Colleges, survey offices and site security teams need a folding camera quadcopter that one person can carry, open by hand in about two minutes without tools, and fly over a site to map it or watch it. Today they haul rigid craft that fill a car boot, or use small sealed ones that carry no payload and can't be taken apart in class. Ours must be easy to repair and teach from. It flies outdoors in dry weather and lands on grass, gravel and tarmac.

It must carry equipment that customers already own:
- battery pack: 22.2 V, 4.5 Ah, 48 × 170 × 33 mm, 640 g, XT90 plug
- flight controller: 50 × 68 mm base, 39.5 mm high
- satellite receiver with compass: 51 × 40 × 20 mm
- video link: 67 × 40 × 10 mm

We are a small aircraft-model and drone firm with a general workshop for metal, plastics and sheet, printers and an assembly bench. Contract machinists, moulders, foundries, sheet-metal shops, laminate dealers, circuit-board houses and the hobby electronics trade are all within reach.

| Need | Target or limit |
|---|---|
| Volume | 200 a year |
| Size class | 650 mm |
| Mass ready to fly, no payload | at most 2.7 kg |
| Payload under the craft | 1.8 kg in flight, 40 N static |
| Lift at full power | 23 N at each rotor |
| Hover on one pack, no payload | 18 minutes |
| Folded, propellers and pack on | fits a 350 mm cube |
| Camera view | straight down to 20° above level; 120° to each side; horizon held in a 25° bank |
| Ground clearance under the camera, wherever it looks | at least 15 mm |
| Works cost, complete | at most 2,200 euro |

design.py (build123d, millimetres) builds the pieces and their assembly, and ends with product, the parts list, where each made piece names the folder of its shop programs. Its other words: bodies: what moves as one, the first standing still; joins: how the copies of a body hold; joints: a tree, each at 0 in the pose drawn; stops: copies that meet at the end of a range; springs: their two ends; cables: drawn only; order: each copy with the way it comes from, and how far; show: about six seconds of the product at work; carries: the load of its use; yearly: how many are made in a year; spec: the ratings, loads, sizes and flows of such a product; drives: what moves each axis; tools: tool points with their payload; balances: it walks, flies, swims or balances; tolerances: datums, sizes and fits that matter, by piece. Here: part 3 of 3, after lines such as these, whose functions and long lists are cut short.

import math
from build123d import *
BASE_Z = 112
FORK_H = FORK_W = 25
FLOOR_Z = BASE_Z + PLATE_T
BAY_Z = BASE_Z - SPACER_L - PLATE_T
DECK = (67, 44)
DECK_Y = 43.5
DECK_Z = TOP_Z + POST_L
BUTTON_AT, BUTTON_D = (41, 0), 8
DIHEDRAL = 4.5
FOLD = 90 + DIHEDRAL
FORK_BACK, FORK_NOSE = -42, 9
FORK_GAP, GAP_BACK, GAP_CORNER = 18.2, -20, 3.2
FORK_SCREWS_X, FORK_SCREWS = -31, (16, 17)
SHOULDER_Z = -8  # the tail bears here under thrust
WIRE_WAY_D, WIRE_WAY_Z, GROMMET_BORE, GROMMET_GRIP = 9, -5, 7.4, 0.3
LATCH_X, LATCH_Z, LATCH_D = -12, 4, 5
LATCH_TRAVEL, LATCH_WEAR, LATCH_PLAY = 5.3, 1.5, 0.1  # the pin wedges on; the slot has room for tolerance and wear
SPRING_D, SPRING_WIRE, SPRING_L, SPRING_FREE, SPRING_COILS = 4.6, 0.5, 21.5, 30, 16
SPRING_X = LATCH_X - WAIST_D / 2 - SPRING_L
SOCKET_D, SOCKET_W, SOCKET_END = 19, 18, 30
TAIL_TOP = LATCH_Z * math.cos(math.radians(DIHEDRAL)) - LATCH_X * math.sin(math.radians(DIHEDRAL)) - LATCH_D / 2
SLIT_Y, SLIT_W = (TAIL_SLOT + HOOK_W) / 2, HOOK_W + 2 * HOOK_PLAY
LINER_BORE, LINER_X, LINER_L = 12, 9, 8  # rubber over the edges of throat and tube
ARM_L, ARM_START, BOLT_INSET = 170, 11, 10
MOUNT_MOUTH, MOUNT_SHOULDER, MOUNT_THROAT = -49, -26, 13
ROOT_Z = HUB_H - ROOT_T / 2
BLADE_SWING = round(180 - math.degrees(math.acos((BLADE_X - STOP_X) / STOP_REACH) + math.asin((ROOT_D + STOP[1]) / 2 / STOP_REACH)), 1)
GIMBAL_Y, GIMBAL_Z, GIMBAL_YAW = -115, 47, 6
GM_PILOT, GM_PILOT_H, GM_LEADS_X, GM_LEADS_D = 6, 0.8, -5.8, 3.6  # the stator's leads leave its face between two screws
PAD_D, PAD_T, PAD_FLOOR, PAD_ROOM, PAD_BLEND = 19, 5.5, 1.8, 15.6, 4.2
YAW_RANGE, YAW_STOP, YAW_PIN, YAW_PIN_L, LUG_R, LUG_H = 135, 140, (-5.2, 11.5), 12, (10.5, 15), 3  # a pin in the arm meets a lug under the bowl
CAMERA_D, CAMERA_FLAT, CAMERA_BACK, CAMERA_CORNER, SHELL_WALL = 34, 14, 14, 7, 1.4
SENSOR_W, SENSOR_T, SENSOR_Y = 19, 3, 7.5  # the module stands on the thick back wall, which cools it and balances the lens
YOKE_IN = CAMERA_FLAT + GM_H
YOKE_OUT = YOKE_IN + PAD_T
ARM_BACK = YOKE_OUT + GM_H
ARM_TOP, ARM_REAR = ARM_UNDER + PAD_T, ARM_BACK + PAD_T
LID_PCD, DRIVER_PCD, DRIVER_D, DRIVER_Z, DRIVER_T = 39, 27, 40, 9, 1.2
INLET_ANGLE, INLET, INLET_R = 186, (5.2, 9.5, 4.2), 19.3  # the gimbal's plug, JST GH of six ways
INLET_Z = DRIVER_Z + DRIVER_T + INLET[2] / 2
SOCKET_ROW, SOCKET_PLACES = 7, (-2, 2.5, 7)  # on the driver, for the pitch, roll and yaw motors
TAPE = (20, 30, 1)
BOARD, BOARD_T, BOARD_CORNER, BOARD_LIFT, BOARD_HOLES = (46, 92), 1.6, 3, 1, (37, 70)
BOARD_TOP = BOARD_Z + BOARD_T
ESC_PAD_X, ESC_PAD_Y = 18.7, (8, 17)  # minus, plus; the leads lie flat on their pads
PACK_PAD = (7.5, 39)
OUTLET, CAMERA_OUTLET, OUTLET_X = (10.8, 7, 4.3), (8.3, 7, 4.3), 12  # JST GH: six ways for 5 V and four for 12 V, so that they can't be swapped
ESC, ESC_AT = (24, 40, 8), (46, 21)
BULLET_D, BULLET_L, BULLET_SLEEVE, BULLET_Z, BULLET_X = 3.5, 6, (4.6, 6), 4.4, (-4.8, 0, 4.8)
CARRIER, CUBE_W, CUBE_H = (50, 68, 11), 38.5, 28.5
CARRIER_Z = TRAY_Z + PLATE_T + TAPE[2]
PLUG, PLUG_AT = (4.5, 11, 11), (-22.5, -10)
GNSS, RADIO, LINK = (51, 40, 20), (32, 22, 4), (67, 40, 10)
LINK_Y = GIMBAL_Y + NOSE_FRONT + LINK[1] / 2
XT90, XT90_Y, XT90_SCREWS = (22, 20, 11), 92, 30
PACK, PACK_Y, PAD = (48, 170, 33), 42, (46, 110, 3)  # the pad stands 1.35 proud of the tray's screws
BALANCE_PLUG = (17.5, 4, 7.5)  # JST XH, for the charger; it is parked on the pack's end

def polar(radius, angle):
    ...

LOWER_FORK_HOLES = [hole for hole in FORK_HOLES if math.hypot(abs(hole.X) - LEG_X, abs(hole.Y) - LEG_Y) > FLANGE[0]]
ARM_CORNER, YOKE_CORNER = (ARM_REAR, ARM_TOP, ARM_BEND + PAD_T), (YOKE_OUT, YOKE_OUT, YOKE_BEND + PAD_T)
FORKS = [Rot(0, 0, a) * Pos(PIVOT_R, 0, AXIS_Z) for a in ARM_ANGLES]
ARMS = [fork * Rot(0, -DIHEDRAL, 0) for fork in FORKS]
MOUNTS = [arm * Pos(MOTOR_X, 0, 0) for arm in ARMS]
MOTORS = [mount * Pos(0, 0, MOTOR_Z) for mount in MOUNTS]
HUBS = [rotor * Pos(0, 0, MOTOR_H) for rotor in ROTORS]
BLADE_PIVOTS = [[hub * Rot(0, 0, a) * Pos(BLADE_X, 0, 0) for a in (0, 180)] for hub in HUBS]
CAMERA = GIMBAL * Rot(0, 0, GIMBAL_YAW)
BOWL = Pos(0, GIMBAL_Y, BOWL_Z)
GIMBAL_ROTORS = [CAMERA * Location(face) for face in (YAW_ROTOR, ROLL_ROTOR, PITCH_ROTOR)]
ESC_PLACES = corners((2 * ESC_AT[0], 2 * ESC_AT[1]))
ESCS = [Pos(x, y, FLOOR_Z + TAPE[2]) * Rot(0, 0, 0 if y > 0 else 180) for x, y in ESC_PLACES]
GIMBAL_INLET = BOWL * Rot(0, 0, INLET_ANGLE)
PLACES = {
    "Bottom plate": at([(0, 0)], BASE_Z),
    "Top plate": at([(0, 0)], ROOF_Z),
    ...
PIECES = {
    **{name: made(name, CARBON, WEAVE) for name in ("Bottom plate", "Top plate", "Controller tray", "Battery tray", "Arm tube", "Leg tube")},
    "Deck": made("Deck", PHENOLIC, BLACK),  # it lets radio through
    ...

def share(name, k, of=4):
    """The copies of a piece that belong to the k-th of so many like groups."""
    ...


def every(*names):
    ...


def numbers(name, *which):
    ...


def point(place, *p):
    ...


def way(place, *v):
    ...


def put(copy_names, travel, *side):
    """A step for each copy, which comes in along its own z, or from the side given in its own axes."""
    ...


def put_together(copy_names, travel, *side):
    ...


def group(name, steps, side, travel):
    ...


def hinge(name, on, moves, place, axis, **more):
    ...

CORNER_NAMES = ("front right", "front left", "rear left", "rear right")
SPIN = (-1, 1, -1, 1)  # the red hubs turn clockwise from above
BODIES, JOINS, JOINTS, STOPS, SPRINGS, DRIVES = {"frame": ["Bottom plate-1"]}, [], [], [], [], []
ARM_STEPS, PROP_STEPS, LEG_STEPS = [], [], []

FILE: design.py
for k, corner in enumerate(CORNER_NAMES):
    own = lambda *names: [copy for name in names for copy in share(name, k)]
    arm, latch, rotor, fold = (f"{corner} {word}" for word in ("arm", "latch", "rotor", "fold"))
    colour, hand = (("Red", "Blade CW"), ("Black", "Blade CCW"))[k % 2]
    hub, cap, blades = f"{colour} hub-{k // 2 + 1}", f"{colour} hub cap-{k // 2 + 1}", share(hand, k // 2, 2)
    (fork,), (socket,), (pin,), (base,), (bell,) = (own(name) for name in ("Hinge fork", "Hinge socket", "Latch pin", "Motor base", "Motor bell"))
    stator, spinning = own("Motor base", "Motor core", "Motor winding", "Motor bearing"), own("Motor bell", "Motor magnet ring", "Motor shaft")
    BODIES[arm] = own("Hinge socket", "Arm tube", "Throat liner", "Socket bolt", "Socket nut", "Motor mount", "Motor screw") + stator + [f"Tube bolt-{k + 1}", f"Tube nut-{k + 1}"]
    BODIES[latch] = own("Latch pin", "Latch knob")
    BODIES[rotor] = spinning + [hub, cap] + own("Hub screw", "Blade screw", "Friction washer")
    JOINTS += [
        {**hinge(latch, "frame", latch, FORKS[k] * Pos(LATCH_X, 0, LATCH_Z), (-1, 0, 0), range=[0, LATCH_TRAVEL]), "type": "slide"},
        # The pin locks the arm at both ends: open, it wedges on the tail; folded, it lies under the hooks. Pin, slots and tail take PTFE grease
        hinge(fold, "frame", arm, FORKS[k], (0, 1, 0), range=[0, FOLD], after={latch: LATCH_TRAVEL}, holds_by=[pin, socket], lifted=True),
        hinge(rotor, arm, rotor, MOTORS[k], (0, 0, SPIN[k])),
    ]
    STOPS += [{"joint": fold, "at": end, "between": [socket, fork]} for end in (0, FOLD)]
    STOPS += [{"joint": latch, "at": 0, "between": [pin, socket]}, {"joint": latch, "at": LATCH_TRAVEL, "between": [pin, fork]}]
    SPRINGS.append({"copy": own("Latch spring")[0], "from": ["frame", point(FORKS[k], SPRING_X, 0, LATCH_Z)], "to": [latch, point(FORKS[k], SPRING_X + SPRING_L, 0, LATCH_Z)]})
    # 0.025 N m/A at 12 A lasting and 20 A at 2.3 kg of thrust; the speed is that without load, 380 rpm/V at 22.2 V
    DRIVES.append({"joint": rotor, "by": [base, bell], "rated": 0.3, "peak": 0.5, "speed": 8400 * 6})
    for j, (copy, washer) in enumerate(zip(blades, own("Friction washer"))):
        name = f"{corner} blade {j + 1}"
        BODIES[name] = [copy]
        JOINTS.append(hinge(name, rotor, name, BLADE_PIVOTS[k][j] * Pos(0, 0, ROOT_Z), (0, 0, 1), range=[-BLADE_SWING, BLADE_SWING], holds_by=[washer, copy]))
        STOPS += [{"joint": name, "at": s * BLADE_SWING, "between": [copy, hub]} for s in (-1, 1)]
    # Socket and motor mount are bonded to the tube with epoxy, in a fixture that sets the motor's seat square to the pivot; the cross bolts are only snug
    JOINS += [[*own("Arm tube"), fitting, "glue"] for fitting in own("Hinge socket", "Motor mount")]
    ARM_STEPS += group(arm, [
        {"put": [fork]}, *put([pin], 32), *put(own("Latch knob"), 8), *put(own("Latch spring"), 32, 0, 0, -1), *put(own("Spring screw"), 8), *put(own("Grommet"), 25),
        *group(f"{corner} boom", [
            {"put": [socket]}, *put(own("Throat liner"), 24), *put(own("Arm tube"), 22, 1, 0, 0), *put(own("Motor mount"), 24, 1, 0, 0),
            *put_together(stator + spinning, 12), *put(own("Motor screw"), 15),
        ], way(ARMS[k], 1, 0, 0), 28),
        *put(own("Pivot pin"), 26), *put(own("Pivot washer"), 3), *put(own("Pivot screw"), 9),
        *put(own("Socket bolt"), 25), *put(own("Socket nut"), 7), *put([f"Tube bolt-{k + 1}"], 28), *put([f"Tube nut-{k + 1}"], 8),
    ], (0, 0, 1), 20) + put(every("Plate screw")[3 * k:3 * k + 3], 11)
    # Blades are weighed and paired within 0.02 g, and each propeller is balanced on a mandrel
    PROP_STEPS += group(f"{corner} propeller", [
        {"put": [hub]}, *put(own("Friction washer"), 8), *put(blades, 16), *put([cap], 5), *put(own("Blade screw"), 13),
    ], way(HUBS[k], 0, 0, 1), 15) + put(own("Hub screw"), 20)
    LEG_STEPS += [
        *put(own("Leg mount"), 10, 0, 0, -1), *put(numbers("Frame nut", 2 * k + 1, 2 * k + 2), 28), *put(numbers("Frame bolt", 2 * k + 1, 2 * k + 2), 28),
        *put(own("Leg tube"), 22, 1, 0, 0), *put([f"Tube bolt-{k + 5}"], 28), *put([f"Tube nut-{k + 5}"], 8), *put(own("Foot"), 20),
    ]
    JOINS += [[*own(*pair), "press"] for pair in (("Foot", "Leg tube"), ("Grommet", "Hinge fork"), ("Throat liner", "Arm tube"))]
    JOINS += [[f"Tape-{k + 1}", "Bottom plate-1", "glue"], [f"Tape-{k + 1}", *own("Speed controller"), "glue"]]

BODIES["gimbal yaw arm"] = every("Yaw arm", "Arm cover", "Yaw stop pin", "Roll stop pin") + ["Gimbal rotor-1", "Gimbal stator-2", "Pod cap-1", "Pod cap-2"] + share("Gimbal screw", 3, 6) + share("Gimbal screw", 1, 6)
BODIES["gimbal roll yoke"] = every("Roll yoke", "Yoke cover", "Idler outer ring") + ["Gimbal rotor-2", "Gimbal stator-3"] + numbers("Pod cap", 3, 4, 5) + share("Gimbal screw", 4, 6) + share("Gimbal screw", 2, 6)
BODIES["camera"] = (every("Camera body", "Camera nose", "Camera module", "Camera screw", "Shell screw", "Lens bezel", "Lens window", "Idler drum", "Pitch stop screw", "Idler inner ring", "Idler screw")
                    + ["Gimbal rotor-3"] + share("Gimbal screw", 5, 6))
JOINTS += [
    hinge("gimbal yaw", "frame", "gimbal yaw arm", GIMBAL_ROTORS[0], (0, 0, 1), range=[-YAW_RANGE - GIMBAL_YAW, YAW_RANGE - GIMBAL_YAW]),
    hinge("gimbal roll", "gimbal yaw arm", "gimbal roll yoke", GIMBAL_ROTORS[1], (0, 0, 1), range=[-30, 30]),
    hinge("gimbal pitch", "gimbal roll yoke", "camera", GIMBAL_ROTORS[2], (0, 0, -1), range=[-90, 25]),
]
DRIVES += [{"joint": f"gimbal {axis}", "by": [f"Gimbal stator-{k + 1}", f"Gimbal rotor-{k + 1}"], "rated": 0.012, "peak": 0.025, "speed": 90} for k, axis in enumerate(("yaw", "roll", "pitch"))]

TAPED = {5: ("Controller tray", "Flight controller"), 6: ("Controller tray", "Flight controller"), 7: ("Deck", "Satellite receiver"), 8: ("Deck", "Satellite receiver"),
         9: ("Deck", "Radio receiver"), 10: ("Camera mount", "Video link"), 11: ("Camera mount", "Video link")}
# Tapes, pad and films are self-adhesive, and the channels' covers lie on transfer tape
JOINS += [[f"Tape-{k}", f"{name}-1", "glue"] for k, pair in TAPED.items() for name in pair]
JOINS += [[cap, "Yaw arm-1" if k < 2 else "Roll yoke-1", "snap"] for k, cap in enumerate(every("Pod cap"))]
JOINS += [[outlet, "Power board-1", "solder"] for outlet in every("Outlet", "Camera outlet")]
JOINS += [[pin, "Yaw arm-1", "press"] for pin in every("Yaw stop pin", "Roll stop pin")]
JOINS += [[strap, "Battery-1", "tie"] for strap in every("Battery strap")]  # they close by hook and loop
JOINS += [["Link tie-1", "Video link-1", "tie"], ["Receiver tie-1", "Satellite receiver-1", "tie"]]  # their loops pass through camera mount and deck
JOINS += [
    ["Battery pad-1", "Battery tray-1", "glue"], ["Lens window-1", "Lens bezel-1", "glue"], ["Lens bezel-1", "Camera nose-1", "glue"],
    ["Idler outer ring-1", "Roll yoke-1", "glue"], ["Insulating film-1", "Bottom plate-1", "glue"], ["Tray film-1", "Controller tray-1", "glue"],
    ["Arm cover-1", "Yaw arm-1", "glue"], ["Yoke cover-1", "Roll yoke-1", "glue"],
]


def gimbal_motor(k, travel):
    return put_together([f"Gimbal rotor-{k}", f"Gimbal stator-{k}"], travel)


# The harness is laid in with its plugs on, before caps and covers
GIMBAL_STEPS = [
    {"put": ["Yaw arm-1"]}, *put(every("Yaw stop pin", "Roll stop pin"), 8), *gimbal_motor(1, 5), *put(share("Gimbal screw", 3, 6), 9),
    *group("roll yoke", [{"put": ["Roll yoke-1"]}, *gimbal_motor(2, 5), *put(share("Gimbal screw", 4, 6), 9)], way(CAMERA, 0, -1, 0), 50),
    *put(share("Gimbal screw", 1, 6), 9), *put(numbers("Pod cap", 1, 3), 4),
    {"group": "camera", "steps": [
        {"put": ["Camera body-1"]}, *gimbal_motor(3, 6), *put(share("Gimbal screw", 5, 6), 30),
        *put(["Camera module-1"], 20), *put(share("Camera screw", 0, 2), 12),  # on thermal paste
        *put(["Camera nose-1"], 22, 0, -1, 0), *put(every("Shell screw"), 16), *put(["Lens window-1"], 5), *put(["Lens bezel-1"], 8),
        *put(["Idler drum-1"], 5), *put(share("Camera screw", 1, 2), 12),
    ]},
    {"put": ["@camera"], "path": [way(CAMERA, -GM_PILOT_H - 0.1, 0, 0), way(CAMERA, 0, -32, 0)]},
    *put(share("Gimbal screw", 2, 6), 9), *put(["Pitch stop screw-1"], 14),
    *put_together(["Idler outer ring-1", "Idler inner ring-1"], 8), *put(["Idler screw-1"], 14), *put(numbers("Pod cap", 2, 4, 5), 4),
    *put(["Yoke cover-1"], 3, 1, 0.3, 0), *put(["Arm cover-1"], 5, 0, 1, 1),
    *put(["Gimbal bowl-1"], 5), *put(share("Gimbal screw", 0, 6), 24), *put(["Gimbal driver-1"], 15), *put(every("Bowl screw")[:3], 18),
    # The dampers are drawn through mount and lid on the bench, where both sides are open
    *group("gimbal mount", [
        {"put": ["Camera mount-1"]}, *put(["Frame nut-15"], 8), *put(every("Damper"), 12, 0, 0, -1), *put(["Gimbal lid-1"], 8, 0, 0, -1),
        *put(["Drop washer-1"], 5), *put(["Drop screw-1"], 15),
    ], (0, 0, 1), 10),
    *put(every("Bowl screw")[3:], 18),
]

ORDER = [
    {"put": ["Bottom plate-1"]}, *ARM_STEPS, *LEG_STEPS,
    *put(["Insulating film-1"], 30), *put(every("Board spacer"), 30), *put(numbers("Tape", 1, 2, 3, 4), 30),
    # The leads of the speed controllers and the XT90 are soldered to their pads on the bench, over a preheater, and go in with the board
    *group("power board", [{"put": ["Power board-1"]}, *put(every("Outlet", "Camera outlet"), 5)], (0, 0, 1), 30),
    *put(every("Speed controller", "Battery socket"), 30), *put(every("Phase plug"), BULLET_L + 0.5),
    *put(numbers("Frame bolt", 11, 12, 13, 14), 35), *put(numbers("Frame nut", 11, 12, 13, 14), 8), *put(numbers("Tray screw", 13, 14), 9),
    *put(share("Spacer", 0, 2), 30), *put(numbers("Tray screw", 1, 2, 3, 4), 9),
    *put(share("Spacer", 1, 2), 8, 0, 0, -1), *put(numbers("Tray screw", 9, 10, 11, 12), 30),
    *group("controller tray", [{"put": ["Controller tray-1"]}, *put(["Tray film-1"], 5, 0, 0, -1)], (0, 0, 1), 20), *put(numbers("Tray screw", 5, 6, 7, 8), 20),
    *put(["Battery tray-1"], 10, 0, 0, -1), *put(every("Bay screw"), 9),
    *group("gimbal", GIMBAL_STEPS, (0, 0, -1), 14), *put(numbers("Frame nut", 9, 10), 8), *put(numbers("Frame bolt", 9, 10), 30), *put(["Gimbal plug-1"], 8, 1, 0, 0),
    *put(numbers("Tape", 5, 6), 15), *put_together(["Flight controller-1", "Controller plug-1"], 15),
    *group("top plate", [
        {"put": ["Top plate-1"]}, *put(["Arming button-1"], 14), *put(["Button nut-1"], 12), *put(every("Deck post"), 8), *put(share("Deck screw", 0, 2), 9),
    ], (0, 0, 1), 42),
    *put(every("Plate screw")[len(LOWER_FORK_HOLES):], 11),
    *group("deck", [
        {"put": ["Deck-1"]}, *put(["Tape-9"], 4, 0, 0, -1), *put(["Radio receiver-1"], 4, 0, 0, -1), *put(numbers("Tape", 7, 8), 4), *put(["Satellite receiver-1"], 4),
    ], (0, 0, 1), 10),
    *put(share("Deck screw", 1, 2), 30),
    *put(numbers("Tape", 10, 11), 10), *put(["Video link-1"], 32),
    *[{"put": [tie], "in_place": "wound"} for tie in every("Link tie", "Receiver tie")],
    *put(["Battery pad-1"], 5, 0, 0, -1), *put_together(["Battery-1", "Balance plug-1"], 8, 0, 0, -1),
    *[{"put": [strap], "in_place": "wound"} for strap in every("Battery strap")],
    *put(["Battery plug-1"], 15, 0, 1, 0),
    *PROP_STEPS,
]

# Screws in metal threads and the latch knobs take thread lock; the frame's nuts have nylon inserts
# Rails
#   22.2 V, 80 A at full thrust: pack - XT90 (90 A, the hard disconnect) - 10 AWG - shunt on the power board (100 A) - 14 AWG - four 40 A speed controllers
#   5 V, 2 A: power board - six-way outlet - flight controller, which feeds the receivers and the arming button
#   12 V, 2 A: power board - four-way outlet - video link and gimbal driver
# Drives and sensors
#   rotors: three 16 AWG phase leads each, from bullet plugs on their speed controller through fork, socket and tube; position from back-EMF
#   speed controllers: a signal lead each from the flight controller; the arming button and the radio's motor cut stop them
#   pack voltage and current: in the six-way outlet's lead
#   gimbal motors, 0.2 A: a lead of three cores each for the phases, and one of four for the encoder, from the sockets under the gimbal driver
#   camera and IMU: a bundle of twelve micro-coaxial cores from the gimbal driver
#   The gimbal's leads lie in open channels; their plugs (JST SUR, I-PEX) pass the hollow shafts end on
CABLES = []
WORLD = Location()


def cable(d, finish, *stations):
    """Each station: the body, the axes that its figures are given in, a point and a heading."""
    CABLES.append({"d": d, "finish": f"{finish} plastic", "through": [[body, point(place, *p), way(place, *Vector(v).normalized())] for body, place, p, v in stations]})


def fixed(*stations):
    return [("frame", WORLD, p, v) for p, v in stations]


X, Y, Z = Vector(1, 0, 0), Vector(0, 1, 0), Vector(0, 0, 1)
PHASE_D, FEED_D, PACK_D, SIGNAL_D, COAX_D, MOTOR_LEAD_D = 2.8, 3.4, 4.8, 1.2, 1.2, 0.7
PHASE_BEND, PHASE_TURN = 10, 62
UNDER_BOLT, WAVE = -3.4, 22  # the phase leads lie in waves in the tube, which take up their slack when the arm is folded
ESC_Z = FLOOR_Z + TAPE[2] + 4.5
PORT_Z = CARRIER_Z + 6
OUTLET_Y, OUTLET_Z = -BOARD[1] / 2 - 1, BOARD_TOP + OUTLET[2] / 2

for k, (corner, (ex, ey)) in enumerate(zip(CORNER_NAMES, ESC_PLACES)):
    sx, sy, arm = math.copysign(1, ex), math.copysign(1, ey), f"{corner} arm"
    for j in (-1, 0, 1):
        side, (u, v) = j * (PHASE_D + 0.05), polar(1.7, 270 + 120 * j)
        plug, (across, ahead) = ESCS[k] * Pos(-BULLET_X[j + 1], ESC[1] / 2 + BULLET_SLEEVE[1], BULLET_Z), polar(PHASE_BEND, PHASE_TURN)
        cable(PHASE_D, "black", ("frame", plug, (0, 0, 0), Y), ("frame", plug, (sx * sy * (PHASE_BEND - across), ahead, 1.6 * abs(j)), (sx * sy * ahead, across, 1.6 * abs(j))),
              ("frame", FORKS[k], (FORK_BACK - 2, u, WIRE_WAY_Z + v), X), ("frame", FORKS[k], (GAP_BACK, u, WIRE_WAY_Z + v), X),
              (arm, ARMS[k], (0, side, -4.1), X), (arm, ARMS[k], (LINER_X, side, UNDER_BOLT), X), (arm, ARMS[k], (SOCKET_END, side, UNDER_BOLT), X),
              *[(arm, ARMS[k], (SOCKET_END + n * WAVE, side, UNDER_BOLT * (-1) ** n), X) for n in range(1, 6)],
              (arm, MOUNTS[k], (MOUNT_SHOULDER + 4, side, 3.5), X), (arm, MOUNTS[k], (-14.5, side, 6.6), (1, 0, 1)))
    for y, colour in zip(ESC_PAD_Y, ("black", "red")):
        cable(FEED_D, colour, *fixed(((sx * ESC_PAD_X, sy * y, BOARD_TOP + FEED_D / 2), sx * X), ((ex - sx * ESC[0] / 2, sy * y, BOARD_TOP + FEED_D / 2), sx * X)))
    cable(SIGNAL_D, "white", *fixed(((sx * 36, sy * 11, ESC_Z + 2), Z), ((sx * 36, sy * 11, PORT_Z - 7), Z), ((sx * CARRIER[0] / 2, sy * 11, PORT_Z), -sx * X)))

for s, colour in ((-1, "red"), (1, "black")):
    x, z, tail, loop = s * XT90[0] / 4, FLOOR_Z + XT90[2] / 2, PACK_Y + PACK[1] / 2, 16
    cable(PACK_D, colour, *fixed(((x, tail, z - 2 * loop), Y), ((x, tail + loop, z - loop), Z), ((x, tail, z), -Y), ((x, XT90_Y + 1.5 * XT90[1], z), -Y)))
    cable(PACK_D, colour, *fixed(((x, XT90_Y - XT90[1] / 2, z), -Y), ((s * PACK_PAD[0], BOARD[1] / 2 + 3, BOARD_TOP + PACK_D / 2), -Y), ((s * PACK_PAD[0], PACK_PAD[1], BOARD_TOP + PACK_D / 2), -Y)))
cable(2, "white", *[("frame", PLACES["Balance plug"][0], (0, BALANCE_PLUG[1] / 2 + y, z), v) for y, z, v in ((-BALANCE_PLUG[1], 16, Y), (0, 16, Y), (6.5, 9.5, -Z), (0, 3, -Y))])

LINK_BACK, LINK_Z = LINK_Y + LINK[1] / 2, BASE_Z + TAPE[2] + 6
cable(1.8, "black", *fixed(((-OUTLET_X, OUTLET_Y, OUTLET_Z), -Y), ((-OUTLET_X, OUTLET_Y - 6.6, (OUTLET_Z + PORT_Z) / 2), Z), ((-OUTLET_X, OUTLET_Y, PORT_Z), Y), ((-OUTLET_X, -CARRIER[1] / 2, PORT_Z), Y)))
cable(1.8, "black", *fixed(((OUTLET_X + 2, OUTLET_Y, OUTLET_Z), -Y), ((20, LINK_BACK, LINK_Z), -Y)))
cable(SIGNAL_D, "black", *fixed(((16, -CARRIER[1] / 2, PORT_Z), -Y), ((16, LINK_BACK, LINK_Z), -Y)))
cable(SIGNAL_D, "black", *fixed(((BUTTON_AT[0] - BUTTON_D / 2, 0, PORT_Z - 1), -X), ((CARRIER[0] / 2, 0, PORT_Z - 1), -X)))

PLUG_TOP = CARRIER_Z + CARRIER[2] + PLUG[2]
cable(1.6, "black", *fixed(((-12, DECK_Y + GNSS[1] / 2, DECK_Z + 7), Y), ((-12, DECK_Y + DECK[1] / 2 + 8, DECK_Z - 3), -Z), ((-14, DECK_Y + 20, DECK_Z - 12), -Y),
                           ((PLUG_AT[0], 20, PLUG_TOP + 10), -Y), ((PLUG_AT[0], PLUG_AT[1] + 3, PLUG_TOP), -Z)))
cable(SIGNAL_D, "red", *fixed(((-RADIO[0] / 2, DECK_Y - 14, DECK_Z - 3), -X), ((PLUG_AT[0], 18, DECK_Z - 8), (0, -1, -0.4)), ((PLUG_AT[0], PLUG_AT[1] - 3, PLUG_TOP), -Z)))

# The gimbal's two white leads: 12 V from the four-way outlet, video and commands to the video link
for j, start in ((-1, [((OUTLET_X - 2, OUTLET_Y, OUTLET_Z), -Y), ((0, -66, FLOOR_Z + 1.4), (-1, -1, 0)), ((-18, -84, FLOOR_Z + 2.5), (-1, -1, 0.3))]), (1, [((-8, LINK_BACK, LINK_Z), Y), ((-17, -92, 123), (-1, 0, 0.4))])):
    cable(2, "white", *fixed(*start, ((-31, -104 - j, 127.5 - j), (-0.7, -1, -0.1)), ((-41 + j, -117, 118), (-0.1, -0.7, -1)), ((-37 + j, -122 + j, 102), (0.7, 0.2, -1))),
          ("frame", GIMBAL_INLET, (INLET_R + INLET[0], -j * 1.05, INLET_Z), -X))

YAW, ROLL = "gimbal yaw arm", "gimbal roll yoke"
# How deep the leads lie in a link's first and second leg, their tightest bend, and how far off a shaft's axis they run
DEEP, DEEPER, TIGHT, OFF = 2.6, 2.9, 3 * COAX_D, -0.6
LANES = {"roll": 1, "pitch": 1.7}
SOCKET_Z = DRIVER_Z - 0.8


def from_socket(side, y):
    return ("frame", BOWL, (math.copysign(SOCKET_ROW, side), y, SOCKET_Z), -math.copysign(1, side) * X)


def along_link(corner):
    """From a link's first shaft round its corner: the places along its two legs, and the headings."""
    u, v, radius = corner
    return [((OFF, v - DEEP + TIGHT), (0, -1)), ((OFF + TIGHT, v - DEEP), (1, 0)), ((u - radius, v - DEEP), (1, 0)), ((u - DEEPER, v - radius), (0, -1)),
            ((u - DEEPER, OFF + TIGHT), (0, -1)), ((u - DEEPER - TIGHT, OFF), (-1, 0))]


def down_the_arm(side):
    return [("frame", BOWL, (side, OFF, PAD_FLOOR), -Z), *[(YAW, CAMERA, (side, *p), (0, *v)) for p, v in along_link(ARM_CORNER)]]


def round_the_yoke(side):
    return [(ROLL, CAMERA, (*p, side), (*v, 0)) for p, v in along_link(YOKE_CORNER)]


# The phases lie on one side of the camera's lead and the encoders' leads on the other; each ends at its stator's lead hole
for s, colour in ((-1, "black"), (1, "grey")):
    near, far, (pitch_y, roll_y, yaw_y), bend = s * LANES["roll"], s * LANES["pitch"], SOCKET_PLACES, PAD_T - DEEPER
    cable(MOTOR_LEAD_D, colour, from_socket(s, yaw_y), ("frame", BOWL, (near, -GM_LEADS_X, PAD_FLOOR), -Z), ("frame", BOWL, (near, -GM_LEADS_X, 0), -Z))
    cable(MOTOR_LEAD_D, colour, from_socket(s, roll_y), *down_the_arm(near)[:-2],
          (YAW, CAMERA, (near, ARM_REAR - DEEPER, bend - GM_LEADS_X), -Z), (YAW, CAMERA, (near, ARM_BACK, -GM_LEADS_X), -Y))
    cable(MOTOR_LEAD_D, colour, from_socket(s, pitch_y), *down_the_arm(far), *round_the_yoke(near)[:-2],
          (ROLL, CAMERA, (YOKE_OUT - DEEPER, bend - GM_LEADS_X, near), -Y), (ROLL, CAMERA, (YOKE_IN, -GM_LEADS_X, near), -X))
cable(COAX_D, "grey", ("frame", BOWL, (0, SOCKET_ROW + 0.5, SOCKET_Z), -Y), *down_the_arm(0), *round_the_yoke(0),
      ("camera", CAMERA, (CAMERA_FLAT - 1.3, OFF, 0), -X), ("camera", CAMERA, (8.6, SENSOR_Y - SENSOR_T - 1, 0), Y))


# The latch pin wedges between the roofs of the fork's slots and the tail, which lies on the shoulder; these faces set how far it goes on, and are gauged on every hinge
LAND_Y, CHEEK_Y = (SLIT_Y + SLIT_W / 2 + SOCKET_W / 2) / 2, (FORK_GAP + FORK_W) / 4
SHOULDER_AT = [LATCH_X + 1, LAND_Y, SHOULDER_Z]
TOLERANCES = {
    "Hinge fork": {"general": "ISO 2768-mK", "datums": [SHOULDER_AT, [0, CHEEK_Y, 0], [FORK_SCREWS_X, 0, WIRE_WAY_Z]],
                   "features": [{"at": [LATCH_X, s * CHEEK_Y, LATCH_Z + LATCH_D / 2], "place": 0.05} for s in (-1, 1)]},
    "Hinge socket": {"general": "ISO 2768-mK", "datums": [point(Rot(0, DIHEDRAL, 0), *SHOULDER_AT), [0, LAND_Y, 0], [ARM_START, SOCKET_W / 2, 0]],
                     "features": [{"at": [LATCH_X, s * LAND_Y, TAIL_TOP], "place": 0.03} for s in (-1, 1)]},
    "Latch pin": {"general": "ISO 2768-mK", "features": [{"at": [LATCH_D / 2, 0, s * CHEEK_Y], "size": "h9"} for s in (-1, 1)]},
}


def for_all(word, value):
    return {f"{corner} {word}": value for corner in CORNER_NAMES}


def blades_to(angle):
    """Swings both blades of every rotor toward the same side, as for packing."""
    return {**for_all("blade 1", angle), **for_all("blade 2", -angle)}


product = {
    "name": "Folding carbon camera quadcopter",
    "yearly": 200,
    "pieces": PIECES,
    "bodies": BODIES,
    "joins": JOINS,
    "joints": JOINTS,
    "stops": STOPS,
    "springs": SPRINGS,
    "drives": DRIVES,
    "balances": True,
    "tools": [{"on": "Battery tray-1", "at": [0, 0, BAY_Z], "payload_kg": 1.8}],
    "carries": [{"on": ["Battery tray-1"], "newtons": 40}],
    "tolerances": TOLERANCES,
    "cables": CABLES,
    "order": ORDER,
    "show": [
        {"move": {**for_all("rotor", 1080), "gimbal yaw": 70, "gimbal pitch": -45}, "seconds": 1.3, "steady": True},
        {"move": {**for_all("rotor", 2160), "gimbal yaw": -75, "gimbal pitch": -90, "gimbal roll": 20}, "seconds": 1.3, "steady": True},
        {"move": {**for_all("rotor", 2880), "gimbal yaw": 0, "gimbal pitch": 0, "gimbal roll": 0}, "seconds": 1},
        {"move": {**blades_to(85), **for_all("latch", LATCH_TRAVEL)}, "seconds": 0.8},
        {"move": for_all("fold", FOLD), "seconds": 1.2},
        {"move": for_all("latch", 0), "seconds": 0.4},
        {"move": for_all("latch", LATCH_TRAVEL), "seconds": 0.4},
        {"move": for_all("fold", 0), "seconds": 1},
        {"move": {**blades_to(0), **for_all("latch", 0)}, "seconds": 0.6},
    ],
    "spec": {"grams": 2440, "volts": 22.2, "watts": 265, "run_hours": 0.3, "rpm": 8400, "use": "outdoor",
             "loads": [{"on": "Motor mount-1", "newtons": 23, "way": way(MOTORS[0], 0, 0, 1), "at": point(MOTORS[0], 0, 0, 0)}]},
}
